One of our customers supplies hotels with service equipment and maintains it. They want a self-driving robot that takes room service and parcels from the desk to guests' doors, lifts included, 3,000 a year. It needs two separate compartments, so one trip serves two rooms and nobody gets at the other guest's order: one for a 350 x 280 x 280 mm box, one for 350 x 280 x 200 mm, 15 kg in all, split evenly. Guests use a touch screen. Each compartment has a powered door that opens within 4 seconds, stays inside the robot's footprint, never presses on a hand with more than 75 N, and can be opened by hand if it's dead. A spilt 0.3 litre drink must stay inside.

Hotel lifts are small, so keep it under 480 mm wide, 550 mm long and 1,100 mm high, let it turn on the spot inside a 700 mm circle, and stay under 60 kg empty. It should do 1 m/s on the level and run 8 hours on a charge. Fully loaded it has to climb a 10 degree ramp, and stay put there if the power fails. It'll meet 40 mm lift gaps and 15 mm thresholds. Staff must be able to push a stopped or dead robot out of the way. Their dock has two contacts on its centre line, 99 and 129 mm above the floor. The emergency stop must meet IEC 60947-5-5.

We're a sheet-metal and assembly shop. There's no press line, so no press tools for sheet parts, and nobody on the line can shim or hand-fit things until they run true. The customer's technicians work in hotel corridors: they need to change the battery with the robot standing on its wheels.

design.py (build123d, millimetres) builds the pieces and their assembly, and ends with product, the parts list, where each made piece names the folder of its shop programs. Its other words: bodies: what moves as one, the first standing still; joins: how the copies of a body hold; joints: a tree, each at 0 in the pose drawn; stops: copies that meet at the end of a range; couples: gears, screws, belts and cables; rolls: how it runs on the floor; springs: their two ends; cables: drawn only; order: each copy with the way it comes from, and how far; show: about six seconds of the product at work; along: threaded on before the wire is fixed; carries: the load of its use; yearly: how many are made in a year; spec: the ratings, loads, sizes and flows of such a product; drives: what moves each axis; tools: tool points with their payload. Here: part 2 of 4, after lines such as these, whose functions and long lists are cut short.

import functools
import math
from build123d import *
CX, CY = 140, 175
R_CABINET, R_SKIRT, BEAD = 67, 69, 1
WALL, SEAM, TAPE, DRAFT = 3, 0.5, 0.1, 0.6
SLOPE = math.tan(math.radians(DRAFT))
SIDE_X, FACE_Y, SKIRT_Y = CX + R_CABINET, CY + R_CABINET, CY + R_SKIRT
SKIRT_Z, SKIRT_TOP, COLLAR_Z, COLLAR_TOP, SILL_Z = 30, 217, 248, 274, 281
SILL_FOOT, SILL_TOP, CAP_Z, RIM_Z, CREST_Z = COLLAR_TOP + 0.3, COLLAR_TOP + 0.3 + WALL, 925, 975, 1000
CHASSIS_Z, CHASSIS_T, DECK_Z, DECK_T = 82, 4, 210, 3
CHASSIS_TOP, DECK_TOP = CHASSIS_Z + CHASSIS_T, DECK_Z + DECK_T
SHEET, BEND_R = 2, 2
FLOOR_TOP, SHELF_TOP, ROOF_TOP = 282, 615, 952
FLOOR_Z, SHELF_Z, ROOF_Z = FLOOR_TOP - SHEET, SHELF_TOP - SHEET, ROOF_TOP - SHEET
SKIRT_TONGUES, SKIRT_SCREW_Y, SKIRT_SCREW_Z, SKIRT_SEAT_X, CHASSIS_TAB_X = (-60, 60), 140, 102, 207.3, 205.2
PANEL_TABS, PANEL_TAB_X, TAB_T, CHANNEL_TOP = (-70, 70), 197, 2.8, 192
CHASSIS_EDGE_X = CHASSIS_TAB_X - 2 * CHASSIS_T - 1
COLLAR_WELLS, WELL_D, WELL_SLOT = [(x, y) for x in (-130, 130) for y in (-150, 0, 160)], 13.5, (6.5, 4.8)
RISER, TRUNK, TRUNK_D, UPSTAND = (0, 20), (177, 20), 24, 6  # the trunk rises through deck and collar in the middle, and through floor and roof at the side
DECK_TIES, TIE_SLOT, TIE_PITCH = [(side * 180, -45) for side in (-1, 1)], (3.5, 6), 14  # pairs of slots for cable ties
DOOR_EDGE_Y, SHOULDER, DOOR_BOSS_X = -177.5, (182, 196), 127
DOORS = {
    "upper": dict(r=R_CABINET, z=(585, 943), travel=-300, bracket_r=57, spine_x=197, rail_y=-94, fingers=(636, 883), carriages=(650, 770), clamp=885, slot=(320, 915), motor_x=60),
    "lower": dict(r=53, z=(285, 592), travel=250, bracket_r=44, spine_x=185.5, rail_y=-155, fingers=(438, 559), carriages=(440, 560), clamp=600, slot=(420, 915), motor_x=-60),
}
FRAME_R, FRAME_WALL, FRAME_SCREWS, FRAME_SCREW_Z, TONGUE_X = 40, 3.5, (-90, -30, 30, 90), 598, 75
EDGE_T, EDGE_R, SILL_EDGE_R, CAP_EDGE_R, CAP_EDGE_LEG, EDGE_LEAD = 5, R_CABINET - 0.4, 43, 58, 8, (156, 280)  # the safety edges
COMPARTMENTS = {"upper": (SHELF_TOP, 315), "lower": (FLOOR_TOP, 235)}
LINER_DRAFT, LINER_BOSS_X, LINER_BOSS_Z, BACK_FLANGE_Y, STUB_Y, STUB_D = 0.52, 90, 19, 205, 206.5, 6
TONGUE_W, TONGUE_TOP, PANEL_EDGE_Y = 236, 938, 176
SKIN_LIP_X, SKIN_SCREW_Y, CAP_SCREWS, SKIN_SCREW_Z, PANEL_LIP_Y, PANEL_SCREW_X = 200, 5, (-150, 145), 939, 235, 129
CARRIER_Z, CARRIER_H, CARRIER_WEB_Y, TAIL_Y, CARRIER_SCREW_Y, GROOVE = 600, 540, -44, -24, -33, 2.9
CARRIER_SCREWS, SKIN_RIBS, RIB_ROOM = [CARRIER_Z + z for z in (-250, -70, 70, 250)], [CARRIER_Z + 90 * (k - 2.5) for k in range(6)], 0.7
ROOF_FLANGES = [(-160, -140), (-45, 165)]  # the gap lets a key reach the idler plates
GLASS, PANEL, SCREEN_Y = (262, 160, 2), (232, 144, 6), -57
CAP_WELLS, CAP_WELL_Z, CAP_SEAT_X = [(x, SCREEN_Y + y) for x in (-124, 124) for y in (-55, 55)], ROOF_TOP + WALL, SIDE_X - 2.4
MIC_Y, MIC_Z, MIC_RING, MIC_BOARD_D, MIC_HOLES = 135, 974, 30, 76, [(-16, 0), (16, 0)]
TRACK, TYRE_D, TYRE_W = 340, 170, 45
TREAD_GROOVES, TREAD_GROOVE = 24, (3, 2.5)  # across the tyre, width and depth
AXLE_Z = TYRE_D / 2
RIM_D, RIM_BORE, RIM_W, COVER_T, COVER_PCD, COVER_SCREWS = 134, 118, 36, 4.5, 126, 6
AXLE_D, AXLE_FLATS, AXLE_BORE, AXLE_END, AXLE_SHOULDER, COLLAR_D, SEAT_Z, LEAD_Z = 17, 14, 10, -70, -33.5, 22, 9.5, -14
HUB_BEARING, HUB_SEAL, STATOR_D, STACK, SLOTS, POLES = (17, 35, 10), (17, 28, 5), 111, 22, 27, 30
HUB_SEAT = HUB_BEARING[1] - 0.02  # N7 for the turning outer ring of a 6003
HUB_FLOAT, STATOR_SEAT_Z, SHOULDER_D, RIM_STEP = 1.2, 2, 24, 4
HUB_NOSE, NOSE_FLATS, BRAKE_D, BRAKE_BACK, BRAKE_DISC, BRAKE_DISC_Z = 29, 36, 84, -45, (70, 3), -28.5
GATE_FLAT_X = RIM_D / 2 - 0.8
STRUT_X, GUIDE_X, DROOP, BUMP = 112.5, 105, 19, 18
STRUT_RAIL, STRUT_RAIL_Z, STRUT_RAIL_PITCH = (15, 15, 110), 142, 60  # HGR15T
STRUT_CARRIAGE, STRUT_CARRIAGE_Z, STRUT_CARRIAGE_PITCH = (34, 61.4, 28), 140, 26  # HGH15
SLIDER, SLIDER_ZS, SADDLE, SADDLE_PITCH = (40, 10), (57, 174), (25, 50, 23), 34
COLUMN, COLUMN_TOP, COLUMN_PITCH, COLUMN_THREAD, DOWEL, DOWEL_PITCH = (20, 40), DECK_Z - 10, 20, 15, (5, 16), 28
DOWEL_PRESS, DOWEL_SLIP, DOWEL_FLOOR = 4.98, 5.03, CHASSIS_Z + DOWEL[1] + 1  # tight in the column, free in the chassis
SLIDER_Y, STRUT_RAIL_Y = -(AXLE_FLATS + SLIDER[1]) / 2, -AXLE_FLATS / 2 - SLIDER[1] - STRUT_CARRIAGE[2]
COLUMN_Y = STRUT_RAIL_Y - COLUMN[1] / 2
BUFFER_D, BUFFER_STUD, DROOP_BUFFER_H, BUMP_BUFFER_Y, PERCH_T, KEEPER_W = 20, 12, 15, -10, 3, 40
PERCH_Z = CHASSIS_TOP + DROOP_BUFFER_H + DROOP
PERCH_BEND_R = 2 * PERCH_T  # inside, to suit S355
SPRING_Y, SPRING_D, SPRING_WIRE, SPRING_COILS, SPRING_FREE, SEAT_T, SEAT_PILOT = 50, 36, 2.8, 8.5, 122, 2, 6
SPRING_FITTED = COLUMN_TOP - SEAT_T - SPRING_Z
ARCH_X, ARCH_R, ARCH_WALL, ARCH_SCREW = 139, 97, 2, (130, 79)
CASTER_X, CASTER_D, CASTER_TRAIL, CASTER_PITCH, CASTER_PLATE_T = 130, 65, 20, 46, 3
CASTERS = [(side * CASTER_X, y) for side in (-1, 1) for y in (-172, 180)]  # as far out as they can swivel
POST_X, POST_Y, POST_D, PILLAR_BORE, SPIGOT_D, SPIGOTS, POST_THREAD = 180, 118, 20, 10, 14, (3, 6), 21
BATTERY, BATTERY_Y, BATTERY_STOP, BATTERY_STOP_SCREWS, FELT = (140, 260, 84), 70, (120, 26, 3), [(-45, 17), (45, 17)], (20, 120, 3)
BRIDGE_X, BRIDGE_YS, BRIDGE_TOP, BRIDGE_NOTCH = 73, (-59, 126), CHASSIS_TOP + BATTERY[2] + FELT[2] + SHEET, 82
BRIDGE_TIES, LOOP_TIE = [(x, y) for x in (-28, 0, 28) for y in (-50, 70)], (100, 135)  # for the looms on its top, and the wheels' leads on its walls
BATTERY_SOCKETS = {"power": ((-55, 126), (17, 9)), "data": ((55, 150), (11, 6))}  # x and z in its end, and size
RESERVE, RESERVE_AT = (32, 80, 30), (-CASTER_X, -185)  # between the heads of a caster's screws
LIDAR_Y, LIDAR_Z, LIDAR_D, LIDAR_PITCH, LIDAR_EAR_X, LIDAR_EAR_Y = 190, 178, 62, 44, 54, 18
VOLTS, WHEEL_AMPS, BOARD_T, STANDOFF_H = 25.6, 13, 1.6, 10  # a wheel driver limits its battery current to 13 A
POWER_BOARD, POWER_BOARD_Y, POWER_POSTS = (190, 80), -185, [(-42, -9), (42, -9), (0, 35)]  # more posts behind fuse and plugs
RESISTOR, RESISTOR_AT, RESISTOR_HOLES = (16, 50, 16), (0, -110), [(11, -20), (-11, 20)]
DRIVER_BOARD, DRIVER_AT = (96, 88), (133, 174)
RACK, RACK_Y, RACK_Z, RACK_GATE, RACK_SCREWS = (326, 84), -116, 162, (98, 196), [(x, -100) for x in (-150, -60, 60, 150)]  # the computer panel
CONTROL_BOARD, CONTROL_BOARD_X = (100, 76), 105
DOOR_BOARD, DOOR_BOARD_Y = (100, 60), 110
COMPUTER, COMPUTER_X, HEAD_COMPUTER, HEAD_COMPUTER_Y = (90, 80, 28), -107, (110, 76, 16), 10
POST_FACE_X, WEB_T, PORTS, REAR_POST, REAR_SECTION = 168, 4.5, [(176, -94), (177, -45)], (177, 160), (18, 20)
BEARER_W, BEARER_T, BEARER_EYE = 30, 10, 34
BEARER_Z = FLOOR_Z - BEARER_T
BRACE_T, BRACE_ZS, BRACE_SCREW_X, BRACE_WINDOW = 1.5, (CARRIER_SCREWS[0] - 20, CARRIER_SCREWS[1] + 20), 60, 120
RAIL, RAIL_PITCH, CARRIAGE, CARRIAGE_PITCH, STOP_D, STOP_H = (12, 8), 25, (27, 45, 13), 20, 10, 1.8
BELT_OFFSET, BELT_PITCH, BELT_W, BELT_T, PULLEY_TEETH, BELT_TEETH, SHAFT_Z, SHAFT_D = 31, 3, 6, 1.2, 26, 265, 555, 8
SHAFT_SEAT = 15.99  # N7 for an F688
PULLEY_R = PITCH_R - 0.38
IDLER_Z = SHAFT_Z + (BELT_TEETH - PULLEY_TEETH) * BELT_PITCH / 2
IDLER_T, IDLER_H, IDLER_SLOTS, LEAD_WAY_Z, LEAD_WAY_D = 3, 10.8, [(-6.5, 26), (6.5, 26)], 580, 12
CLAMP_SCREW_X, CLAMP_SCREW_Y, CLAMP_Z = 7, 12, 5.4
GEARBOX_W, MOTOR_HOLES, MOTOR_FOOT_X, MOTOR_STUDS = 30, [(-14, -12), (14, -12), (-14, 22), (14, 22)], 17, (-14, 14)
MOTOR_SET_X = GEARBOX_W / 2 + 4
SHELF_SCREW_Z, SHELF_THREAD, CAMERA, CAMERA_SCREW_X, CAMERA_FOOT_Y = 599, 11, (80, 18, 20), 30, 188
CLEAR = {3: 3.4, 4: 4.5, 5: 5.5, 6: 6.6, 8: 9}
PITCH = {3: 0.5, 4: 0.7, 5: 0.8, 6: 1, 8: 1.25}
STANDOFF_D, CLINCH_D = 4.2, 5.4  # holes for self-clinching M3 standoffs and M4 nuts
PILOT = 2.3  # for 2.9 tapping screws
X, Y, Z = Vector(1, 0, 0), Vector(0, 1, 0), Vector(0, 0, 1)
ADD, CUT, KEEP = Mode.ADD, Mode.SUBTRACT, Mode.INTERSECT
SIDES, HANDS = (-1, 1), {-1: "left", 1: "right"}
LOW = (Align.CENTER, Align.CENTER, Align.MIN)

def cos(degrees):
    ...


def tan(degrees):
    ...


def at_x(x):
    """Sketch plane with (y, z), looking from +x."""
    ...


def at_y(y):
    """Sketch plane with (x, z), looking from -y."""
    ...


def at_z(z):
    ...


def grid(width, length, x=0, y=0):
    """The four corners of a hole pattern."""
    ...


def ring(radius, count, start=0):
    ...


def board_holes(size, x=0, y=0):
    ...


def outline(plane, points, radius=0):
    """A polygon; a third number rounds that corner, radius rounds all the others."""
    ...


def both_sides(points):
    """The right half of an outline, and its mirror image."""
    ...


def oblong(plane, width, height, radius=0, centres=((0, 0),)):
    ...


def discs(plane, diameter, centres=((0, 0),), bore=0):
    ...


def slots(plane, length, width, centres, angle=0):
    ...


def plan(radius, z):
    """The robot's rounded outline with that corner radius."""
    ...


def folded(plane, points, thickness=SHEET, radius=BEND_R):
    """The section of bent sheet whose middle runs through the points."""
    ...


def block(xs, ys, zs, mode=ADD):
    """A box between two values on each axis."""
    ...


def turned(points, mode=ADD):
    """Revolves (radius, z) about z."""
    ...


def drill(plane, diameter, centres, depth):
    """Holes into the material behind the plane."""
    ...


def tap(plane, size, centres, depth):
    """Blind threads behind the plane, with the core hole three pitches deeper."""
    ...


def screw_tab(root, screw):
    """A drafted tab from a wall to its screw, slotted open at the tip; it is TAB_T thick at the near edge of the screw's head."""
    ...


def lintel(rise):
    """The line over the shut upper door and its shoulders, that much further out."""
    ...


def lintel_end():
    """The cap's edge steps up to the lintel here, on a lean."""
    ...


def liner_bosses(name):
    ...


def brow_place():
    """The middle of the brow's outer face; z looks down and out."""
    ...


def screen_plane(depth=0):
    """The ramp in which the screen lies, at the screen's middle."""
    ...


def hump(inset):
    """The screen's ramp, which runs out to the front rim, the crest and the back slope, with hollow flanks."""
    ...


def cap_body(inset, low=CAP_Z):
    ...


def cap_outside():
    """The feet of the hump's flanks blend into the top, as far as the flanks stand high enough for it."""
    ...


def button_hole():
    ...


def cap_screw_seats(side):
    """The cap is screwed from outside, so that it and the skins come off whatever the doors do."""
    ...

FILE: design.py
def make_top_cap():
    ledge = GLASS[2] + TAPE
    mics = [(x, MIC_Y + y) for x, y in MIC_PORTS]
    screws = [(x, MIC_Y + y) for x, y in MIC_HOLES]
    with BuildPart() as ducts:
        extrude(discs(at_z(MIC_Z), 5.6, mics + screws), 26, taper=-DRAFT)
        add(hump(1.5), mode=KEEP)
    with BuildPart() as wells:  # legs on the roof, cored from under the glass
        extrude(discs(at_z(ROOF_TOP), 11, CAP_WELLS), 50, taper=-DRAFT)
        split(bisect_by=screen_plane(WALL), keep=Keep.BOTTOM)
    with BuildPart() as cap:
        add(cap_outside())
        add(cap_body(WALL, CAP_Z - 1), mode=CUT)
        extrude(lintel(EDGE_T), R_CABINET + 1, mode=CUT)
        extrude(lintel_end(), SIDE_X + 1, both=True, mode=CUT)
        extrude(oblong(at_y(FACE_Y + 1), TONGUE_W, 60, 12, [(0, TONGUE_TOP - 30)]), 6, mode=CUT)
        extrude(button_hole(), 10, mode=CUT)
        extrude(oblong(screen_plane(ledge + 2.3), GLASS[0] + 5, GLASS[1] + 5, 6), 2, dir=Z)
        add(wells.part)
        add(ducts.part)
        extrude(oblong(screen_plane(ledge), GLASS[0] + 0.8, GLASS[1] + 1.2, 4.4), 5, dir=Z, mode=CUT)
        extrude(oblong(screen_plane(ledge + 4), PANEL[0] + 2, PANEL[1] + 3, 1), 6, dir=Z, mode=CUT)
        extrude(discs(at_z(CAP_WELL_Z), 7.2, CAP_WELLS), 50, taper=-DRAFT, mode=CUT)
        for side in SIDES:  # pads that lie on the skins' lips
            pad = [(SKIN_LIP_X + WALL + 0.05, SKIN_SCREW_Z - 7), (SIDE_X - 2, SKIN_SCREW_Z - 13), (SIDE_X - 2, RIM_Z - 2), (SKIN_LIP_X + WALL + 0.05 - 38 * SLOPE, RIM_Z - 2), (SKIN_LIP_X + WALL + 0.05, SKIN_SCREW_Z + 8)]
            for y in CAP_SCREWS:
                extrude(outline(at_y(y), [(side * x, z) for x, z in pad]), 7, both=True)
            extrude(cap_screw_seats(side), WALL, dir=side * X, mode=CUT)
        extrude(discs(at_x(0), CLEAR[4], [(y, SKIN_SCREW_Z) for y in CAP_SCREWS]), SIDE_X, both=True, mode=CUT)
        extrude(discs(at_z(MIC_Z), 2.2, mics), 30, mode=CUT)
        extrude(discs(at_z(MIC_Z), PILOT, screws), 10, mode=CUT)
    return cap.part


# ================================================================ Hub motor; z runs outward along the axle, x up
def axle_profile():
    """The inner bearing is pressed on (k5) and locates the wheel; the outer one slides (g6) against a wave washer."""
    seat, slip, free = AXLE_D / 2 + 0.005, AXLE_D / 2 - 0.01, AXLE_D / 2 - 0.05
    collar, shoulder = COLLAR_D / 2 + 0.02, SHOULDER_D / 2  # the stator is pressed onto a knurl, which is drawn plain
    step, end = SEAT_Z - HUB_FLOAT, SEAT_Z + HUB_BEARING[2] - 0.5
    inner = [(free - 0.5, AXLE_END), (free, AXLE_END + 0.5), (free, -28), (seat, -27), (seat, -SEAT_Z), (collar, -SEAT_Z), (shoulder, 2 - SEAT_Z)]
    return inner + [(shoulder, STATOR_SEAT_Z), (collar, STATOR_SEAT_Z), (collar, step - 0.5), (collar - 0.5, step), (slip, step), (slip, end - 0.5), (slip - 0.5, end)]


def make_axle():
    profile, bore = axle_profile(), AXLE_BORE / 2
    with BuildPart() as axle:
        turned([(bore, AXLE_END), *profile, (0, profile[-1][1]), (0, 2 + bore / tan(59)), (bore, 2)])
        for side in SIDES:
            block((-AXLE_D, AXLE_D), (side * AXLE_FLATS / 2, side * AXLE_D), (AXLE_END, AXLE_SHOULDER), CUT)
        extrude(discs(Plane((0, 0, LEAD_Z), z_dir=X + Z), AXLE_BORE - 0.5), COLLAR_D, mode=CUT)  # the leads leave at 45 degrees
    return axle.part


def make_lead_sleeve():
    """Lines the axle's bore and its corner; silicone in the outer end keeps dust out."""
    mitre, outer = Plane((0, 0, LEAD_Z), z_dir=Z + (X + Z).normalized()), AXLE_BORE - 0.6
    with BuildPart() as branch:
        extrude(discs(Plane((0, 0, LEAD_Z), z_dir=X + Z).offset(-5), outer, bore=outer - 0.8), COLLAR_D)
        split(bisect_by=mitre, keep=Keep.TOP)
        extrude(discs(at_z(AXLE_END), AXLE_D - 0.2), -2 * AXLE_END, mode=KEEP)
    with BuildPart() as sleeve:
        extrude(discs(at_z(AXLE_END - 4), outer, bore=outer - 0.8), -AXLE_END)
        split(bisect_by=mitre, keep=Keep.BOTTOM)
        add(branch.part)
    return sleeve.part


def make_rim():
    outer, bore, half = RIM_D / 2, RIM_BORE / 2, RIM_W / 2
    with BuildPart() as rim:
        turned([(bore + 0.5, -half), (outer - 0.5, -half), (outer, 0.5 - half), (outer, half - 0.5), (outer - 0.5, half), (bore + 0.5, half), (bore, half - 0.5), (bore, 0.5 - half)])
        extrude(discs(at_z(STACK / 2), RIM_BORE, bore=RIM_BORE - 2), RIM_STEP)  # the magnets stop on this step
        for plane in (at_z(half), Plane((0, 0, -half), X, -Z)):
            tap(plane, 3, ring(COVER_PCD / 2, COVER_SCREWS), 9)
    return rim.part


def cover_profile(stock=0):
    """Die-cast dish with its bearing seat, seal bore and spigot; stock is what the lathe takes off them."""
    face, back, spigot = RIM_W / 2, RIM_W / 2 + COVER_T, RIM_BORE / 2 - 0.02
    seat, seal, web = HUB_SEAT / 2 - stock, HUB_SEAL[1] / 2 - stock, SEAT_Z + HUB_BEARING[2]
    lean, lead = 0.06 * bool(stock), 0.5 * (not stock)
    points = [(seal - 9 * lean, HUB_NOSE), (NOSE_FLATS / 2 - 1, HUB_NOSE), (NOSE_FLATS / 2 - 1, back), (RIM_D / 2 - 1, back), (RIM_D / 2 - 0.5, face + 2.3), (RIM_D / 2 - 0.5, face - stock), (spigot + stock + 2 * lean, face - stock)]
    points += [(spigot + stock, face - 2.5 + lead), (spigot + stock - lead, face - 2.5), (spigot - 3, face - 2.5), (spigot - 3.4, web, 1), (22, web, 1.5), (21.4, SEAT_Z)]
    points += [(seat + lead, SEAT_Z), (seat, SEAT_Z + lead), (seat - 10 * lean, web - stock), (seal, web - stock)]
    return list(dict.fromkeys(points))


def hexagon(z, flats):
    return outline(at_z(z), ring(flats / 2 / cos(30), 6), 2)


def cover_dish(stock=0):
    """The hexagon on its nose drives the brake's disc."""
    back = RIM_W / 2 + COVER_T
    with BuildPart() as dish:
        extrude(hexagon(back, NOSE_FLATS), HUB_NOSE - back, taper=1.5)
        drill(at_z(HUB_NOSE), NOSE_FLATS - 4, [(0, 0)], HUB_NOSE - back)
        turned(cover_profile(stock))
        split(bisect_by=Plane.YZ.offset(GATE_FLAT_X), keep=Keep.BOTTOM)  # the gate is trimmed on this flat
    return dish.part


def make_hub_cover():
    with BuildPart() as cover:
        add(cover_dish())
        drill(at_z(RIM_W / 2 + COVER_T), CLEAR[3], ring(COVER_PCD / 2, COVER_SCREWS), COVER_T)
    return cover.part


def make_tyre():
    inner, outer, half = RIM_D / 2 + 0.05, TYRE_D / 2, TYRE_W / 2
    with BuildPart() as tyre:
        turned([(inner, -half), (outer, -half, 9), (outer, half, 9), (inner, half)])
        with PolarLocations(outer, TREAD_GROOVES, 180 / TREAD_GROOVES):
            Box(2 * TREAD_GROOVE[1], TREAD_GROOVE[0], TYRE_W, mode=CUT)
    return tyre.part


def stator_teeth(width, z):
    with BuildSketch(at_z(z)) as teeth:
        with PolarLocations(44, SLOTS):
            Rectangle(20, width)
    return teeth.sketch


def make_stator_core():
    with BuildPart() as core:
        extrude(discs(at_z(-STACK / 2), STATOR_D, bore=STATOR_D - 5), STACK)
        with PolarLocations(STATOR_D / 2, SLOTS, 180 / SLOTS):
            Box(8, 2.4, STACK, mode=CUT)
        extrude(stator_teeth(5, -STACK / 2), STACK)
        extrude(discs(at_z(-STACK / 2), 72, bore=60), STACK)
        turned([(COLLAR_D / 2, STATOR_SEAT_Z), (16, STATOR_SEAT_Z), (16, 4), (31, 4), (31, 8), (COLLAR_D / 2, 8)])
    return core.part


def make_stator_winding():
    with BuildPart() as winding:
        with BuildSketch(at_z(-STACK / 2 - 3.5)):
            with PolarLocations(0, SLOTS):
                Polygon((37, -3.9), (52, -5.5), (52, 5.5), (37, 3.9), align=None)
        extrude(amount=STACK + 7)
        extrude(stator_teeth(5, -STACK / 2), STACK, mode=CUT)
        extrude(discs(at_z(-STACK / 2 - 5), 80, bore=73), 2)
    return winding.part


def make_rotor_magnets():
    bore = STATOR_D + 1
    with BuildPart() as magnets:
        extrude(discs(at_z(-STACK / 2), RIM_BORE - 0.1, bore=bore), STACK)
        with PolarLocations(bore / 2, POLES):
            Box(4.4, 1.2, STACK, mode=CUT)
    return magnets.part


def tube(outer, bore, length, z=0):
    with BuildPart() as part:
        extrude(discs(at_z(z), outer, bore=bore), length)
    return part.part


def make_wheel_encoder():
    return tube(70, 51, BOARD_T, -STACK / 2 - BOARD_T)


def make_encoder_ring():
    return tube(49, 43.4, 4, -14)


def make_hub_bearing_inner():
    return tube(22.8, HUB_BEARING[0], HUB_BEARING[2])


def make_hub_bearing_outer():
    return tube(HUB_BEARING[1], 23.3, HUB_BEARING[2])


def make_wave_washer():
    """Fitted in the float between the axle's collar and the outer bearing, and drawn 0.2 into the bearing."""
    thickness, pitch = 0.3, 6.5
    crests = [(k * pitch, thickness / 2 + (HUB_FLOAT + 0.2 - thickness) * (k % 2)) for k in range(-2, 3)]
    with BuildPart() as washer:
        extrude(folded(at_y(0), crests, thickness, 1), COLLAR_D, both=True)
        extrude(discs(Plane.XY, COLLAR_D, bore=AXLE_D + 0.4), 2 * HUB_FLOAT, mode=KEEP)
    return washer.part


def make_shaft_seal():
    return tube(HUB_SEAL[1], HUB_SEAL[0], HUB_SEAL[2], SEAT_Z + HUB_BEARING[2] + 1)


def make_hub_cap():
    z = SEAT_Z + HUB_BEARING[2] + 1
    with BuildPart() as cap:
        extrude(discs(at_z(z), HUB_SEAL[1]), HUB_SEAL[2])
        extrude(discs(at_z(z), HUB_SEAL[1] - 4), HUB_SEAL[2] - 1.5, mode=CUT)
    return cap.part


def make_wheel_brake():
    """Magnet, armature and end plate. Its bore has the axle's flats, and it lies between their shoulder and the saddle."""
    armature, plate = BRAKE_DISC_Z - 0.1, BRAKE_DISC_Z + BRAKE_DISC[1] + 0.1
    with BuildSketch(at_z(BRAKE_BACK)) as bore:
        Circle(AXLE_D / 2)
        Rectangle(2 * AXLE_D, AXLE_FLATS + 0.06, mode=KEEP)
    with BuildPart() as brake:
        extrude(discs(at_z(BRAKE_BACK), BRAKE_D), armature - BRAKE_BACK)
        extrude(discs(at_z(armature), 6, ring(BRAKE_D / 2 - 3.4, 3)), plate - armature)
        extrude(discs(at_z(plate), BRAKE_D), 2)
        extrude(discs(at_z(AXLE_SHOULDER), NOSE_FLATS + 9), -AXLE_SHOULDER, mode=CUT)
        extrude(bore.sketch, -BRAKE_BACK, mode=CUT)
    return brake.part


def make_brake_disc():
    with BuildPart() as disc:
        extrude(discs(at_z(BRAKE_DISC_Z), BRAKE_DISC[0]), BRAKE_DISC[1])
        extrude(hexagon(BRAKE_DISC_Z, NOSE_FLATS + 0.2), BRAKE_DISC[1], mode=CUT)
    return disc.part


# ================================================================ Struts, each piece about its own middle plane in x
def saddle_holes(x=0):
    return [(x, AXLE_Z + side * SADDLE_PITCH / 2) for side in SIDES]


def slider_holes():
    return grid(STRUT_CARRIAGE_PITCH, STRUT_CARRIAGE_PITCH, 0, STRUT_CARRIAGE_Z)


def strut_rail_holes():
    return [(0, STRUT_RAIL_Z + side * STRUT_RAIL_PITCH / 2) for side in SIDES]


def column_holes(pitch, x=0):
    return [(x, COLUMN_Y + side * pitch / 2) for side in SIDES]


def make_strut_column():
    """Carries the rail between chassis and deck; a round dowel places it, and a diamond pin sets the wheel's toe."""
    foot = Plane((0, COLUMN_Y, CHASSIS_TOP), X, -Z)
    with BuildPart() as column:
        extrude(oblong(at_z(CHASSIS_TOP), *COLUMN, centres=[(0, COLUMN_Y)]), COLUMN_TOP - CHASSIS_TOP)
        drill(at_y(STRUT_RAIL_Y - COLUMN[1]), CLEAR[5], strut_rail_holes(), COLUMN[1])
        tap(at_z(COLUMN_TOP), 6, column_holes(COLUMN_PITCH), COLUMN_THREAD)
        tap(foot, 8, [(0, 0)], COLUMN_THREAD)
        drill(at_z(DOWEL_FLOOR), DOWEL_PRESS, column_holes(DOWEL_PITCH), DOWEL_FLOOR - CHASSIS_TOP)
        with Locations(*[(x, y, DOWEL_FLOOR) for x, y in column_holes(DOWEL_PITCH)]):
            Cone(DOWEL_PRESS / 2, 0, DOWEL_PRESS / 2 / tan(59), align=LOW, mode=CUT)
    return column.part


def strut_rail_section(play=0):
    """One half, across the rail and along y."""
    half, y = STRUT_RAIL[0] / 2 + play, STRUT_RAIL_Y
    return [(half, y + 5), (half - 2, y + 7), (half - 2, y + 9.5), (half, y + 11.5), (half, y + STRUT_RAIL[1] + play)]


def make_strut_rail():
    with BuildPart() as part:
        extrude(outline(at_z(STRUT_RAIL_Z), both_sides([(STRUT_RAIL[0] / 2, STRUT_RAIL_Y), *strut_rail_section()])), STRUT_RAIL[2] / 2, both=True)
        drill(at_y(STRUT_RAIL_Y), 5, strut_rail_holes(), 8)
    return part.part


def make_strut_carriage():
    width, length, height = STRUT_CARRIAGE
    face, skirt, section = STRUT_RAIL_Y + height, STRUT_RAIL_Y + 4.3, strut_rail_section(0.05)
    with BuildPart() as carriage:
        extrude(outline(at_z(STRUT_CARRIAGE_Z), both_sides([(width / 2, face), (width / 2, skirt), (section[0][0], skirt), *section])), length / 2, both=True)
        drill(at_y(face), 4, slider_holes(), -5)
    return carriage.part


def make_strut_slider():
    """Hangs the axle on the carriage; turned about z, it serves the left side too."""
    face = at_y(-SLIDER[1] / 2)
    with BuildPart() as slider:
        extrude(oblong(at_z(SLIDER_ZS[0]), *SLIDER), SLIDER_ZS[1] - SLIDER_ZS[0])
        drill(face, CLEAR[4], slider_holes(), SLIDER[1])
        drill(face, 8, saddle_holes(STRUT_X - GUIDE_X), SLIDER[1])
    return slider.part


def make_axle_saddle():
    """Its groove is 0.2 shallower than the axle's flats, so that it squeezes them against the slider; 20 N m on each screw."""
    face = 0.2 - AXLE_FLATS / 2
    with BuildPart() as saddle:
        extrude(oblong(at_y(SADDLE[2]), *SADDLE[:2], centres=[(0, AXLE_Z)]), SADDLE[2] - face)
        extrude(oblong(at_y(AXLE_FLATS / 2), SADDLE[0], AXLE_D + 0.1, centres=[(0, AXLE_Z)]), AXLE_FLATS, mode=CUT)
        drill(at_y(face), CLEAR[8], saddle_holes(), SADDLE[2] - face)
    return saddle.part


def make_spring_perch():
    """Lies under the saddle's screws. The spring stands on it, straight over the droop buffer."""
    y, z = SADDLE[2] + PERCH_T / 2, PERCH_Z + PERCH_T / 2
    with BuildPart() as perch:
        extrude(folded(at_x(0), [(y, AXLE_Z - SADDLE[1] / 2 - 2), (y, z), (SPRING_Y + SPRING_D / 2, z)], PERCH_T, PERCH_BEND_R), SADDLE[0] / 2 - 0.5, both=True)
        drill(at_y(SADDLE[2]), CLEAR[8], saddle_holes(), PERCH_T)
        drill(at_z(PERCH_Z + PERCH_T), 5, [(0, SPRING_Y)], PERCH_T)
    return perch.part


def keeper_holes():
    """(diameter, centres) for the column's screws, the bump buffer's stud and the spring's seat."""
    x = GUIDE_X - STRUT_X
    return [(CLEAR[6], column_holes(COLUMN_PITCH, x)), (6, [(x, BUMP_BUFFER_Y)]), (CLEAR[5], [(0, SPRING_Y)])]


def make_spring_keeper():
    """Reaches from the column over buffer and spring, under the deck; turned over, it serves the left side too."""
    half = (DECK_Z - COLUMN_TOP) / 2
    with BuildPart() as keeper:
        block((-KEEPER_W / 2, KEEPER_W / 2), (COLUMN_Y - COLUMN[1] / 2, SPRING_Y + KEEPER_W / 2), (-half, half))
        for diameter, centres in keeper_holes():
            drill(at_z(half), diameter, centres, 2 * half)
    return keeper.part


def make_spring():
    """The coil's envelope."""
    return tube(SPRING_D, SPRING_D - 2 * SPRING_WIRE, SPRING_FITTED)


def seat_profile():
    """From the pilot's tip to the flange's back, which lies on z = 0."""
    pilot, flange, tip = SPRING_D / 2 - SPRING_WIRE - 0.25, SPRING_D / 2 + 0.5, SEAT_T + SEAT_PILOT
    return [(pilot - 2, tip), (pilot, SEAT_T + 2), (pilot, SEAT_T), (flange, SEAT_T), (flange, 0)]


def make_spring_seat():
    with BuildPart() as seat:
        turned([(0, SEAT_T + SEAT_PILOT), *seat_profile(), (0, 0)])
        drill(at_z(SEAT_T + SEAT_PILOT), 5, [(0, 0)], SEAT_T + SEAT_PILOT)
    return seat.part


def buffer(height):
    """Its plate lies on z = 0, over an M6 stud."""
    with BuildPart() as part:
        turned([(0, -BUFFER_STUD), (3, -BUFFER_STUD), (3, 0), (BUFFER_D / 2, 0), (BUFFER_D / 2, height, 1), (0, height)])
    return part.part


def make_droop_buffer():
    return buffer(DROOP_BUFFER_H)


def make_bump_buffer():
    return buffer(COLUMN_TOP - SLIDER_ZS[1] - BUMP)


def arch_body(inset, low=CHASSIS_TOP):
    """Round the tyre at full bump, inset from its skin; it opens outward by its draft."""
    r, z, rim = ARCH_R - inset, AXLE_Z + BUMP, (TRACK + TYRE_W) / 2
    with BuildPart() as body:
        extrude(slots(at_x(rim), 4 * r, 2 * r, [(0, z - r)], 90), ARCH_X + inset - rim, taper=1)
        fillet(body.faces().sort_by(Axis.X)[0].edges(), 5 - inset)
        split(bisect_by=at_z(low), keep=Keep.TOP)
    return body.part


def make_wheel_arch():
    """Keeps leads off the wheel, and what the tyre throws off the boards; drawn at +x."""
    way, z = BRAKE_D + 8, CHASSIS_TOP + TAB_T / 2 + 0.06
    with BuildPart() as arch:
        add(arch_body(0))
        add(arch_body(ARCH_WALL), mode=CUT)
        extrude(slots(at_x(ARCH_X), 2 * way, way, [(0, AXLE_Z + BUMP - way / 2)], 90), ARCH_WALL, mode=CUT)
        for side in SIDES:
            screw_tab((ARCH_X + 0.5, side * ARCH_SCREW[1], z), (ARCH_SCREW[0], side * ARCH_SCREW[1], z))
    return arch.part


# ================================================================ Casters, about the swivel axis
def make_caster_plate():
    with BuildPart() as plate:
        extrude(oblong(at_z(CHASSIS_Z), 60, 60, 6), -CASTER_PLATE_T)
        turned([(0, 66), (9, 66), (9, 68), (6, 68), (6, 73), (20, 73), (22, CHASSIS_Z - CASTER_PLATE_T), (0, CHASSIS_Z - CASTER_PLATE_T)])
        drill(at_z(CHASSIS_Z), CLEAR[6], grid(CASTER_PITCH, CASTER_PITCH), CASTER_PLATE_T)
    return plate.part


def make_caster_fork():
    with BuildPart() as fork:
        extrude(outline(at_x(0), [(15, 69), (-20, 69), (-35, 59, 6), (-40, 24, 12), (-6, 16, 12)]), 8, both=True)
        extrude(discs(at_z(67.5), 42), 5.4)
        turned([(0, 65.9), (9.1, 65.9), (9.1, 68.1), (6.05, 68.1), (6.05, 74), (0, 74)], CUT)
        drill(at_x(8), 8.1, [(-CASTER_TRAIL, CASTER_D / 2)], 16)
    return fork.part


def make_caster_wheels():
    r = CASTER_D / 2
    half = [(4, 8.3), (r, 8.3, 3), (r, 27, 5), (r - 9, 27), (r - 11, 24), (8, 24), (7, 27), (0, 27)]
    with BuildPart() as wheels:
        turned([(p[0], -p[1], *p[2:]) for p in half[::-1]] + half)
    return wheels.part


# ================================================================ Base
def caster_screws():
    return [hole for x, y in CASTERS for hole in grid(CASTER_PITCH, CASTER_PITCH, x, y)]


def power_holes():
    return board_holes(POWER_BOARD) + POWER_POSTS


def base_standoffs():
    return [(x, POWER_BOARD_Y + y) for x, y in power_holes()] + [hole for side in SIDES for hole in board_holes(DRIVER_BOARD, side * DRIVER_AT[0], DRIVER_AT[1])]


def bridge_screws():
    return [(side * (BRIDGE_X + 12), y) for side in SIDES for y in (BRIDGE_YS[0] + 9, BRIDGE_YS[1] - 9)]


def arch_screws():
    return grid(2 * ARCH_SCREW[0], 2 * ARCH_SCREW[1])


def dowels():
    return [hole for side in SIDES for hole in column_holes(DOWEL_PITCH, side * GUIDE_X)]


def battery_stops():
    """(way out, y of the face) of the stop behind the battery's felt, and of the one before the battery."""
    return [(-1, BATTERY_Y - BATTERY[1] / 2 - FELT[2]), (1, BATTERY_Y + BATTERY[1] / 2)]


def battery_stop_screws():
    return [(x, face + way * y) for way, face in battery_stops() for x, y in BATTERY_STOP_SCREWS]


def resistor_screws():
    return [(RESISTOR_AT[0] + y, RESISTOR_AT[1] - x) for x, y in RESISTOR_HOLES]


def make_chassis():
    """A bay at each side passes wheel, brake and saddle; four tabs take the skirt's screws."""
    top, middle, tab_x = at_z(CHASSIS_TOP), CHASSIS_Z + CHASSIS_T / 2, CHASSIS_TAB_X - CHASSIS_T / 2
    edge, edge_y, wheel_x, wheel_y = CHASSIS_EDGE_X, SKIRT_SCREW_Y + 20, ARCH_X + ARCH_WALL + 1, ARCH_R - ARCH_WALL - 2
    brake_x, brake_y, lead_x = TRACK / 2 + BRAKE_BACK - 2, BRAKE_D / 2 + 3, BRIDGE_X + 3
    corner = [(210, edge_y), (edge, edge_y, 2), (edge, wheel_y), (wheel_x, wheel_y, 3), (wheel_x, brake_y, 3), (brake_x, brake_y, 2)]
    bay = [*corner, (brake_x, 37, 2), (lead_x, 37, 5), (lead_x, -20, 5), (brake_x, -20, 2), *[(x, -y, *r) for x, y, *r in corner[::-1]]]
    with BuildPart() as chassis:
        extrude(plan(60, CHASSIS_Z), CHASSIS_T)
        for side in SIDES:
            extrude(outline(top, [(side * x, *rest) for x, *rest in bay]), -CHASSIS_T, mode=CUT)
            for end in SIDES:
                extrude(folded(at_y(end * SKIRT_SCREW_Y), [(side * (edge - 1), middle), (side * tab_x, middle), (side * tab_x, SKIRT_SCREW_Z + 8)], CHASSIS_T, CHASSIS_T), 9, both=True)
        extrude(discs(at_x(0), 4, [(end * SKIRT_SCREW_Y, SKIRT_SCREW_Z) for end in SIDES]), CHASSIS_TAB_X, both=True, mode=CUT)
        for diameter, centres in (
            (CLEAR[6], caster_screws()),
            (SPIGOT_D, grid(2 * POST_X, 2 * POST_Y)),
            (CLEAR[8], [(side * GUIDE_X, COLUMN_Y) for side in SIDES]),
            (DOWEL_SLIP, dowels()),
            (6, [(side * STRUT_X, SPRING_Y) for side in SIDES]),
            (5, battery_stop_screws()),
            (4, bridge_screws() + arch_screws()),
            (3, resistor_screws()),
            (STANDOFF_D, base_standoffs()),
            (36, [(166, -228)]),  # way up for the leads of the main switch and the jack
        ):
            drill(top, diameter, centres, CHASSIS_T)
    return chassis.part


def hat(flange_z, top_z, wall_x, flange_x, start, end):
    """Bent sheet with a flange at each side; the heights are those of the sheet's middle."""
    x = wall_x - SHEET / 2
    extrude(folded(at_y(end), both_sides([(flange_x, flange_z), (x, flange_z), (x, top_z)])), end - start)


def make_battery_stop():
    """One stands at each end of the battery, which lies against y = 0."""
    width, leg, thickness = BATTERY_STOP
    with BuildPart() as stop:
        extrude(folded(at_x(0), [(thickness / 2, leg), (thickness / 2, thickness / 2), (leg, thickness / 2)], thickness, thickness), width / 2, both=True)
        drill(at_z(thickness), CLEAR[5], BATTERY_STOP_SCREWS, thickness)
    return stop.part


def ears(size, x=0, y=0):
    """The four screws beside a computer's case."""
    return grid(size[0] + 10, size[1] - 20, x, y)


def make_battery_bridge():
    """Guides the battery and holds it down; the looms are tied on its top, away from the wheels."""
    with BuildPart() as bridge:
        hat(CHASSIS_TOP + SHEET / 2, BRIDGE_TOP - SHEET / 2, BRIDGE_X, BRIDGE_X + 19, *BRIDGE_YS)
        extrude(oblong(at_x(0), BRIDGE_NOTCH, 20, 3, [(0, CHASSIS_TOP)]), GUIDE_X, both=True, mode=CUT)
        drill(at_z(CHASSIS_TOP + SHEET), CLEAR[4], bridge_screws(), SHEET)
        extrude(tie_slots(at_z(BRIDGE_TOP), BRIDGE_TIES), -SHEET, mode=CUT)
        extrude(tie_slots(Plane((0, *LOOP_TIE), Z, X), [(0, 0)]), BRIDGE_X, both=True, mode=CUT)
    return bridge.part

def make_battery():
    """Its sockets face the sensor end. With that end's skirt and one stop off, it is unplugged and slides out under the lidar."""
    with BuildPart() as battery:
        Box(*BATTERY, align=LOW)
        fillet(battery.edges(), 4)
        for (x, z), size in BATTERY_SOCKETS.values():
            extrude(oblong(at_y(BATTERY[1] / 2), *size, 1, [(x, z - CHASSIS_TOP)]), 8, mode=CUT)
    return battery.part


def make_reserve_battery():
    """Nine CR2 cells in a sleeve, which lift the wheel brakes when the battery has shut itself off."""
    with BuildPart() as reserve:
        Box(*RESERVE, align=LOW)
        fillet(reserve.edges(), 2)
    return reserve.part


def make_battery_pad():
    """4 thick, drawn squeezed by a quarter."""
    with BuildPart() as pad:
        Box(*FELT, align=LOW)
    return pad.part


def pillar_end(spigot):
    """(radius, depth) from a spigot's end to the shoulder."""
    r, outer = SPIGOT_D / 2 - 0.1, POST_D / 2
    return [(r - 0.5, -spigot), (r, 0.5 - spigot), (r, 0), (outer - 0.5, 0), (outer, 0.5)]


def pillar_profile():
    length = DECK_Z - CHASSIS_TOP
    return pillar_end(SPIGOTS[0]) + [(r, length - z) for r, z in pillar_end(SPIGOTS[1])[::-1]]


def make_pillar():
    """One spigot stands in the chassis; the other passes the deck and centres the post. The cabinet's screw runs up through it."""
    profile = pillar_profile()
    with BuildPart() as pillar:
        turned([(PILLAR_BORE / 2, profile[0][1]), *profile, (PILLAR_BORE / 2, profile[-1][1])])
    return pillar.part


def post_profile():
    r, length = POST_D / 2, BEARER_Z - DECK_TOP
    return [(r - 0.5, 0), (r, 0.5), (r, length - 0.5), (r - 0.5, length)]


SOCKET_DEPTH = SPIGOTS[1] - DECK_T + 0.5


def make_post():
    length = BEARER_Z - DECK_TOP
    with BuildPart() as post:
        turned([(0, SOCKET_DEPTH + SPIGOT_D / 2 / tan(59)), (SPIGOT_D / 2, SOCKET_DEPTH), (SPIGOT_D / 2, 0), *post_profile(), (0, length)])
        for plane in (at_z(length), Plane((0, 0, 0), X, -Z)):
            tap(plane, 8, [(0, 0)], POST_THREAD)
    return post.part


def lidar_studs():
    return grid(2 * LIDAR_EAR_X, 2 * LIDAR_EAR_Y, 0, LIDAR_Y)


def panel_screws():
    return [(side * PANEL_TAB_X, y) for side in SIDES for y in PANEL_TABS]


def tie_slots(plane, centres):
    return oblong(plane, *TIE_SLOT, 1, [(x + side * TIE_PITCH / 2, y) for x, y in centres for side in SIDES])


def make_deck():
    with BuildPart() as deck:
        extrude(plan(R_SKIRT - 5, DECK_Z), DECK_T)
        for diameter, centres in ((SPIGOT_D, grid(2 * POST_X, 2 * POST_Y)), (CLINCH_D, RACK_SCREWS + panel_screws()), (4, lidar_studs()), (LIDAR_D + 1, [(0, LIDAR_Y)]), (TRUNK_D, [RISER])):
            drill(at_z(DECK_TOP), diameter, centres, DECK_T)
        for diameter, centres in keeper_holes():
            drill(at_z(DECK_TOP), CLEAR.get(diameter, diameter), [(side * (STRUT_X + x), y) for side in SIDES for x, y in centres], DECK_T)
        extrude(tie_slots(at_z(DECK_TOP), DECK_TIES), -DECK_T, mode=CUT)
    return deck.part


def make_computer_panel():
    """Hangs from the deck behind the door end's skirt, with the screws and sockets of computer and controller facing outward; the looms pass between the two."""
    y, z = RACK_Y + SHEET / 2, DECK_Z - SHEET / 2
    with BuildPart() as panel:
        extrude(folded(at_x(0), [(y, RACK_Z - RACK[1] / 2), (y, z), (RACK_SCREWS[0][1] + 9, z)]), RACK[0] / 2, both=True)
        extrude(oblong(at_y(RACK_Y), RACK_GATE[0], 2 * RACK[1], 8, [(0, RACK_GATE[1] - RACK[1])]), -SHEET, mode=CUT)
        drill(at_z(DECK_Z), CLEAR[4], RACK_SCREWS, SHEET)
        drill(at_y(RACK_Y), CLINCH_D, ears(COMPUTER, COMPUTER_X, RACK_Z), SHEET)
        drill(at_y(RACK_Y), STANDOFF_D, board_holes(CONTROL_BOARD, CONTROL_BOARD_X, RACK_Z), SHEET)
    return panel.part


def make_lidar_bracket():
    with BuildPart() as bracket:
        hat(DECK_Z - SHEET / 2, LIDAR_Z - SHEET / 2, LIDAR_EAR_X - 12, LIDAR_EAR_X + 8, -LIDAR_EAR_Y - 10, LIDAR_EAR_Y + 10)
        drill(at_z(DECK_Z), CLEAR[4], grid(2 * LIDAR_EAR_X, 2 * LIDAR_EAR_Y), SHEET)
        drill(at_z(LIDAR_Z), CLEAR[3], grid(LIDAR_PITCH, LIDAR_PITCH), SHEET)
    return bracket.part


def make_lidar():
    r, top = LIDAR_D / 2 - 1, COLLAR_Z - 2 - LIDAR_Z
    with BuildPart() as lidar:
        extrude(oblong(Plane.XY, LIDAR_D, LIDAR_D, 8), 28)
        turned([(0, 28), (r, 28), (r, top - 22), (r - 2, top - 21), (r - 3, top - 6), (r - 1, top - 5), (r - 1, top, 2), (0, top)])
        extrude(discs(Plane.XY, 3, grid(LIDAR_PITCH, LIDAR_PITCH)), 6, mode=CUT)
    return lidar.part


# ================================================================ Cabinet frame
def rail_face(name):
    """x of the upright's face that carries that door's rail."""
    return DOORS[name]["spine_x"] - CARRIAGE[2]


def belt_y(name):
    return DOORS[name]["rail_y"] + BELT_OFFSET


def rail_holes(name):
    """Heights of all holes in a rail; the two at its ends take the stops."""
    size = DOORS[name]
    reach = (CARRIAGE[1] + STOP_D) / 2
    low, high = size["carriages"][0] + min(size["travel"], 0) - reach, size["carriages"][1] + max(size["travel"], 0) + reach
    return [low + k * RAIL_PITCH for k in range(round((high - low) / RAIL_PITCH) + 1)]


def rail_screws(name):
    return [rail_holes(name)[k] for k in {"upper": (0, 5, 10, 15, 19), "lower": (0, 4, 9, 13, 17)}[name]]


def switch_heights(name):
    return [DOORS[name]["clamp"] + k * DOORS[name]["travel"] for k in (0, 1)]


def upright_section(side=1):
    """Outline and voids of the door upright: a step for each door's rail, two screw ports, and a tail for the skin's carrier."""
    lower, upper, (_, middle), (port_x, port_y) = rail_face("lower"), rail_face("upper"), *PORTS
    front = DOORS["lower"]["rail_y"] - 13
    points = [(POST_FACE_X, front), (lower, front), (lower, middle - 12), (upper, middle - 12), (upper, TAIL_Y), (upper - WEB_T, TAIL_Y), (upper - WEB_T, port_y + 5), (port_x - 5, port_y + 5), (port_x - 5, port_y - 5), (upper - WEB_T, port_y - 5), (upper - WEB_T, middle + 12), (POST_FACE_X, middle + 12)]
    voids = [[(lower, middle + way * 5), (upper - WEB_T, middle + way * 5), (upper - WEB_T, middle + way * 9), (lower, middle + way * 9)] for way in SIDES]
    return [[(side * x, y) for x, y in loop] for loop in (points, *voids)]


def door_upright(side):
    points, *voids = upright_section(side)
    ports = [(side * x, y) for x, y in PORTS]

    def holes(x, diameter, centres, depth):
        drill(at_x(side * x), diameter, centres, side * depth)

    with BuildPart() as upright:
        extrude(outline(at_z(FLOOR_TOP), points, 0.8), ROOF_Z - FLOOR_TOP)
        for void in voids:
            extrude(outline(at_z(FLOOR_TOP), void, 0.8), ROOF_Z - FLOOR_TOP, mode=CUT)
        drill(at_z(ROOF_Z), 5 - PITCH[5], ports, ROOF_Z - FLOOR_TOP)
        drill(at_z(ROOF_Z), 5, ports, 16)
        drill(at_z(FLOOR_TOP), 5, ports, -16)
        for name, size in DOORS.items():
            face, y = rail_face(name), belt_y(name)
            holes(face, 3, [(size["rail_y"], z) for z in rail_screws(name)], face - PORTS[0][0] if name == "upper" else WEB_T)
            holes(face, SHAFT_SEAT, [(y, SHAFT_Z)], WEB_T)
            chamfer(upright.edges(Select.LAST).filter_by(GeomType.CIRCLE).sort_by(Axis((0, 0, 0), side * X))[-1], 0.3)
            holes(face, CLINCH_D, [(y + u, IDLER_Z + v) for u, v in IDLER_SLOTS], WEB_T)
            if side > 0:
                holes(face, 3, [(y, z + 7) for z in switch_heights(name)], WEB_T)
        holes(rail_face("upper"), 4, [(CARRIER_SCREW_Y, z) for z in CARRIER_SCREWS], WEB_T)
        tap(Plane((side * POST_FACE_X, PORTS[0][1], SHELF_SCREW_Z), Y, -side * X), 4, [(0, 0)], SHELF_THREAD)
        if side > 0:  # way for the leads of the lower door's limit switches
            holes(rail_face("lower"), LEAD_WAY_D, [(belt_y("lower") + 4, LEAD_WAY_Z)], WEB_T)
    return upright.part


def make_right_upright():
    return door_upright(1)


def make_left_upright():
    return door_upright(-1)


def make_rear_upright():
    """The shelf's screw comes from -x, the brace's from +x."""
    width, depth = REAR_SECTION
    with BuildPart() as upright:
        extrude(oblong(at_z(FLOOR_TOP), width, depth, 0.8), ROOF_Z - FLOOR_TOP)
        extrude(oblong(at_z(FLOOR_TOP), width - 4, 4, 0.8, [(0, way * (depth / 2 - 4)) for way in SIDES]), ROOF_Z - FLOOR_TOP, mode=CUT)
        drill(at_z(ROOF_Z), 5 - PITCH[5], [(0, 0)], ROOF_Z - FLOOR_TOP)
        drill(at_z(ROOF_Z), 5, [(0, 0)], 16)
        drill(at_z(FLOOR_TOP), 5, [(0, 0)], -16)
        tap(Plane((-width / 2, 0, SHELF_SCREW_Z), Y, -X), 4, [(0, 0)], SHELF_THREAD)
        tap(at_x(width / 2), 4, [(0, z) for z in CARRIER_SCREWS[:2]], SHELF_THREAD)
    return upright.part


def upright_ports():
    return [(side * x, y) for side in SIDES for x, y in (*PORTS, REAR_POST)]


def make_bearer():
    """Lies under the floor on two posts, and takes the screws of both uprights; turned over, it serves the left side too."""
    top, eye = at_z(BEARER_T / 2), (TRUNK[0] - 3, TRUNK[1])
    start, end = -POST_Y - BEARER_W / 2, REAR_POST[1] + BEARER_W / 2
    with BuildPart() as bearer:
        extrude(oblong(top, BEARER_W, end - start, 8, [(POST_X, (start + end) / 2)]), -BEARER_T)
        extrude(oblong(top, BEARER_EYE + 16, 2 * BEARER_EYE, 3, [eye]), -BEARER_T)
        for diameter, centres in ((BEARER_EYE, [eye]), (CLEAR[5], [*PORTS, REAR_POST]), (CLEAR[8], [(POST_X, end * POST_Y) for end in SIDES])):
            drill(top, diameter, centres, BEARER_T)
    return bearer.part


def brace_screws(name):
    return [(side * BRACE_SCREW_X, COMPARTMENTS[name][0] + LINER_BOSS_Z) for side in SIDES]


def make_brace():
    """Wraps sides and back of the lower compartment, and makes a box of the four uprights, the floor and the shelf."""
    x, back, (low, high) = rail_face("upper") + SHEET + BRACE_T / 2, BACK_FLANGE_Y + SHEET, BRACE_ZS
    front, middle, screws = CARRIER_SCREW_Y - 7, (low + high) / 2, brace_screws("lower") + brace_screws("upper")
    with BuildPart() as brace:
        extrude(folded(at_z(low), both_sides([(x, front), (x, back + BRACE_T / 2)]), BRACE_T), high - low)
        extrude(outline(at_y(back), both_sides([(BRACE_SCREW_X + 15, screws[0][1] - 9), (BRACE_SCREW_X + 15, screws[-1][1] + 9)]), 5), -BRACE_T)
        for diameter, centres in ((CLEAR[4], [(y, z) for y in (CARRIER_SCREW_Y, REAR_POST[1]) for z in CARRIER_SCREWS[:2]]), (BRACE_WINDOW, [((CARRIER_SCREW_Y + REAR_POST[1]) / 2, middle)])):
            extrude(discs(at_x(0), diameter, centres), SIDE_X, both=True, mode=CUT)
        drill(at_y(back), CLEAR[4], screws, BRACE_T)
        drill(at_y(back), BRACE_WINDOW, [(0, middle)], BRACE_T)
    return brace.part


def back_flange(name):
    """The upstand to which a liner and the brace are screwed."""
    top, y = COMPARTMENTS[name][0], BACK_FLANGE_Y + SHEET / 2
    extrude(folded(at_x(0), [(y - 10, top - SHEET / 2), (y, top - SHEET / 2), (y, top + LINER_BOSS_Z + 9)]), LINER_BOSS_X + 20, both=True)
    drill(at_y(BACK_FLANGE_Y), 4.3, liner_bosses(name), SHEET)
    drill(at_y(BACK_FLANGE_Y), CLINCH_D, brace_screws(name), SHEET)


def make_cabinet_floor():
    top, back = at_z(FLOOR_TOP), BACK_FLANGE_Y - BEND_R
    with BuildPart() as floor:
        extrude(outline(top, both_sides([(180, back, 5), (200.5, CY, 5), (200.5, -168, 3), (150, -168, 5), (150, -205, 5)])), -SHEET)
        back_flange("lower")
        for diameter, centres in ((CLEAR[5], upright_ports()), (CLEAR[8], grid(2 * POST_X, 2 * POST_Y)), (4, COLLAR_WELLS), (TRUNK_D, [TRUNK])):
            drill(top, diameter, centres, SHEET)
        extrude(oblong(top, 70, 90, 10, [(x, y) for x in (-50, 50) for y in (-120, 0, 120)]), -SHEET, mode=CUT)
    return floor.part


def motor_studs():
    return [(size["motor_x"] + GEARBOX_W / 2 + MOTOR_FOOT_X, belt_y(name) + y) for name, size in DOORS.items() for y in MOTOR_STUDS]


def make_shelf():
    top, middle, low = at_z(SHELF_TOP), SHELF_TOP - SHEET / 2, SHELF_SCREW_Z - 9
    side_x, front_y = POST_FACE_X - SHEET / 2, FRAME_WALL - CY - FRAME_R + SHEET / 2
    edge, lip, back = POST_FACE_X - SHEET - BEND_R, front_y + SHEET / 2 + BEND_R, BACK_FLANGE_Y - BEND_R
    with BuildPart() as shelf:
        extrude(outline(top, both_sides([(edge, back, 8), (edge, -180, 5), (135, lip)])), -SHEET)
        for side in SIDES:
            extrude(folded(at_y(CY), [(side * (side_x - 10), middle), (side * side_x, middle), (side * side_x, low)]), CY + 165)
        extrude(folded(at_x(0), [(front_y + 10, middle), (front_y, middle), (front_y, low)]), 120, both=True)
        back_flange("upper")
        extrude(discs(at_x(0), CLEAR[4], [(y, SHELF_SCREW_Z) for y in (PORTS[0][1], REAR_POST[1])]), POST_FACE_X, both=True, mode=CUT)
        drill(at_y(front_y - SHEET / 2), CLINCH_D, [(x, FRAME_SCREW_Z) for x in FRAME_SCREWS], SHEET)
        extrude(tie_slots(at_x(POST_FACE_X), [(TRUNK[1], SHELF_SCREW_Z)]), -SHEET, mode=CUT)
        drill(top, 4, motor_studs(), SHEET)
        drill(top, 10, [(size["motor_x"] - MOTOR_SET_X, belt_y(name)) for name, size in DOORS.items()], SHEET)  # a key's way to the motors' set screws
        drill(top, STANDOFF_D, board_holes(DOOR_BOARD, 0, DOOR_BOARD_Y), SHEET)
        extrude(oblong(top, 60, 70, 10, [(x, 20) for x in (-100, 0, 100)] + [(x, 130) for x in (-105, 105)]), -SHEET, mode=CUT)
    return shelf.part


def camera_screws():
    return [(side * CAMERA_SCREW_X, CAMERA_FOOT_Y) for side in SIDES]


def make_roof():
    top, middle, low = at_z(ROOF_TOP), ROOF_TOP - SHEET / 2, SKIN_SCREW_Z - 9
    side_x, back_y = SKIN_LIP_X - SHEET / 2, PANEL_LIP_Y - SHEET / 2
    with BuildPart() as roof:
        extrude(plan(SKIN_LIP_X - SHEET - BEND_R - CX, ROOF_Z), SHEET)
        extrude(oblong(top, 2 * PANEL_SCREW_X - 30, 80, 8, [(0, 240)]), -SHEET, mode=CUT)
        for side in SIDES:
            for start, end in ROOF_FLANGES:
                extrude(folded(at_y(end), [(side * (side_x - 10), middle), (side * side_x, middle), (side * side_x, low)]), end - start)
            extrude(folded(at_x(side * PANEL_SCREW_X), [(back_y - 10, middle), (back_y, middle), (back_y, low)]), 10, both=True)
        extrude(discs(at_x(0), CLINCH_D, [(y, SKIN_SCREW_Z) for y in (SKIN_SCREW_Y, *CAP_SCREWS)]), SKIN_LIP_X, both=True, mode=CUT)
        extrude(discs(at_y(PANEL_LIP_Y), CLINCH_D, [(side * PANEL_SCREW_X, SKIN_SCREW_Z) for side in SIDES]), SHEET, mode=CUT)
        for diameter, centres in ((CLEAR[5], upright_ports()), (CLINCH_D, ears(HEAD_COMPUTER, 0, HEAD_COMPUTER_Y) + camera_screws()), (TRUNK_D, [TRUNK])):
            drill(top, diameter, centres, SHEET)
        extrude(oblong(top, 31, FRAME_WALL + 0.6, centres=[(side * TONGUE_X, FRAME_WALL / 2 - CY - FRAME_R) for side in SIDES]), -SHEET, mode=CUT)
        extrude(oblong(top, 200, 130, 15, [(0, -115)]), -SHEET, mode=CUT)
        extrude(oblong(top, 260, 95, 15, [(0, 115)]), -SHEET, mode=CUT)
    return roof.part


def camera_place():
    """The middle of the camera's face, behind its window."""
    return brow_place() * Pos(0, 0, -4.8)


def make_camera_bracket():
    end, back = [(camera_place() * Pos(0, -(CAMERA[1] + SHEET) / 2, -depth)).position for depth in (0, 10)]
    z = ROOF_TOP + SHEET / 2
    knee = end + (back - end) * ((z - end.Z) / (back.Z - end.Z))
    with BuildPart() as bracket:
        extrude(folded(at_x(0), [(CAMERA_FOOT_Y - 9, z), (knee.Y, z), (end.Y, end.Z)]), CAMERA[0] / 2, both=True)
        drill(at_z(ROOF_TOP + SHEET), CLEAR[4], camera_screws(), SHEET)
        extrude(discs(Plane(back, X, Plane(camera_place()).y_dir), CLEAR[3], [(side * CAMERA_SCREW_X, 0) for side in SIDES]), SHEET, both=True, mode=CUT)
    return bracket.part


# ================================================================ Door drives
def carriage_screws(name):
    return [hole for z in DOORS[name]["carriages"] for hole in grid(CARRIAGE_PITCH, CARRIAGE_PITCH, DOORS[name]["rail_y"], z)]


def clamp_screws(name):
    return [(DOORS[name]["rail_y"] + CLAMP_SCREW_Y, DOORS[name]["clamp"] + way * CLAMP_SCREW_X) for way in SIDES]


def door_bracket(name, side):
    """A spine on the carriages, two fingers that curve through the slot to the door, and a tail over the belt and the limit switches."""
    size = DOORS[name]
    r, y, (first, second), clamp = size["bracket_r"], size["rail_y"], size["fingers"], size["clamp"]
    low, high, spine, front = first - 14, max(second + 14, clamp + 12), side * (size["spine_x"] + SHEET / 2), -CY - r - SHEET / 2
    shape = [(-FACE_Y, low), (y + 14, low, 3), (y + 14, clamp - 12, 3), (y + 36, clamp - 12, 3), (y + 36, clamp + 12, 3)]
    shape += [(y - 14, high, 3), (y - 14, second + 14, 3), (-FACE_Y, second + 14)] if clamp > second + 14 else [(-FACE_Y, clamp + 12)]
    shape += [(-FACE_Y, second - 14), (y - 14, second - 14, 4), (y - 14, first + 14, 4), (-FACE_Y, first + 14)]
    with BuildPart() as bracket:
        extrude(folded(at_z(low), [(spine, y + 36), (spine, front), (side * (DOOR_BOSS_X - 9), front)], radius=r), high - low)
        extrude(outline(at_x(0), shape), SIDE_X, both=True, mode=KEEP)
        extrude(discs(at_x(0), CLEAR[3], carriage_screws(name) + clamp_screws(name)), SIDE_X, both=True, mode=CUT)
        extrude(discs(at_y(-CY - r), CLEAR[3], [(side * DOOR_BOSS_X, z) for z in size["fingers"]]), SHEET, mode=CUT)
    return bracket.part


def make_upper_right_bracket():
    return door_bracket("upper", 1)


def make_upper_left_bracket():
    return door_bracket("upper", -1)


def make_lower_right_bracket():
    return door_bracket("lower", 1)


def make_lower_left_bracket():
    return door_bracket("lower", -1)


def rail(name):
    """MGN12 along x from its first hole; its back lies on z = 0."""
    holes = [(z - rail_holes(name)[0], 0) for z in rail_holes(name)]
    half = RAIL[0] / 2
    with BuildPart() as part:
        extrude(outline(at_x(-RAIL_PITCH / 2), both_sides([(half, 0), (half, 4.5), (half - 1, 5.5), (half, 6.5), (half, RAIL[1])])), len(holes) * RAIL_PITCH)
        drill(at_z(RAIL[1]), 3.5, holes, RAIL[1])
        drill(at_z(RAIL[1]), 6, holes, 4.5)
    return part.part


def make_upper_rail():
    return rail("upper")


def make_lower_rail():
    return rail("lower")


def make_carriage():
    half, (width, length, top) = RAIL[0] / 2 + 0.05, CARRIAGE
    with BuildPart() as carriage:
        extrude(outline(at_x(0), both_sides([(width / 2, top), (width / 2, 3), (half, 3), (half, 4.5), (half - 1, 5.5), (half, 6.5), (half, RAIL[1] + 0.3)])), length / 2, both=True)
        drill(at_z(top), 3, grid(CARRIAGE_PITCH, CARRIAGE_PITCH), 3.5)
    return carriage.part


def stop_profile():
    return [(2.6, -4), (2.9, -3.7), (2.9, 0), (STOP_D / 2, 0), (STOP_D / 2, STOP_H)]


def make_rail_stop():
    """Its spigot sits in the 6 mm counterbore of an MGN12 rail, whose top is z = 0."""
    profile = stop_profile()
    with BuildPart() as stop:
        turned([(CLEAR[3] / 2, profile[0][1]), *profile, (CLEAR[3] / 2, STOP_H)])
    return stop.part


def shaft_flats(name):
    """(from, to) along the shaft, under the set screws of both pulleys and of the motor."""
    end, motor = rail_face(name) + 18, DOORS[name]["motor_x"] - MOTOR_SET_X
    return [(-end, 8 - end), (motor - 5, motor + 5), (end - 8, end)]


def cross_shaft(name):
    flats = shaft_flats(name)
    with BuildPart() as shaft:
        extrude(discs(at_x(0), SHAFT_D - 0.02), flats[-1][1], both=True)  # f7, to slide through bearings and motor
        chamfer(shaft.edges().filter_by(GeomType.CIRCLE), 1)
        for span in flats:
            block(span, (-SHAFT_D, SHAFT_D), (SHAFT_D / 2 - 0.5, SHAFT_D), CUT)
    return shaft.part


def make_upper_shaft():
    return cross_shaft("upper")


def make_lower_shaft():
    return cross_shaft("lower")


def make_shaft_bearing_outer():
    with BuildPart() as race:
        turned([(5.5, -4), (8, -4), (8, 0), (9, 0), (9, 1), (5.5, 1)])
    return race.part


def make_shaft_bearing_inner():
    return tube(10.6, SHAFT_D, 5, -4)


def toothed_wheel():
    """HTD 3M between two flanges; z counts from the upright's face."""
    extrude(discs(at_z(5), 2 * PULLEY_R), BELT_W + 1)
    drill(at_z(BELT_W + 6), 1.9, ring(PULLEY_R - 0.3, PULLEY_TEETH), BELT_W + 1)
    for z in (4, BELT_W + 6):
        extrude(discs(at_z(z), 28), 1)


def make_pulley():
    with BuildPart() as pulley:
        toothed_wheel()
        extrude(discs(at_z(1), 10.5), 3)
        extrude(discs(at_z(13), 16), 5)
        drill(at_z(18), SHAFT_D + 0.04, [(0, 0)], 18)
        drill(at_x(8), 3, [(0, 15.5)], 8)
    return pulley.part


def make_idler():
    with BuildPart() as idler:
        toothed_wheel()
        turned([(0, 4), (4.05, 4), (4.05, 9.9), (6.5, 9.9), (6.5, 13), (0, 13)], CUT)
    return idler.part


def make_idler_sleeve():
    with BuildPart() as sleeve:
        turned([(2.6, IDLER_T), (5.5, IDLER_T), (5.5, 3.9), (4, 3.9), (4, 10), (5.5, 10), (5.5, IDLER_H), (2.6, IDLER_H)])
    return sleeve.part
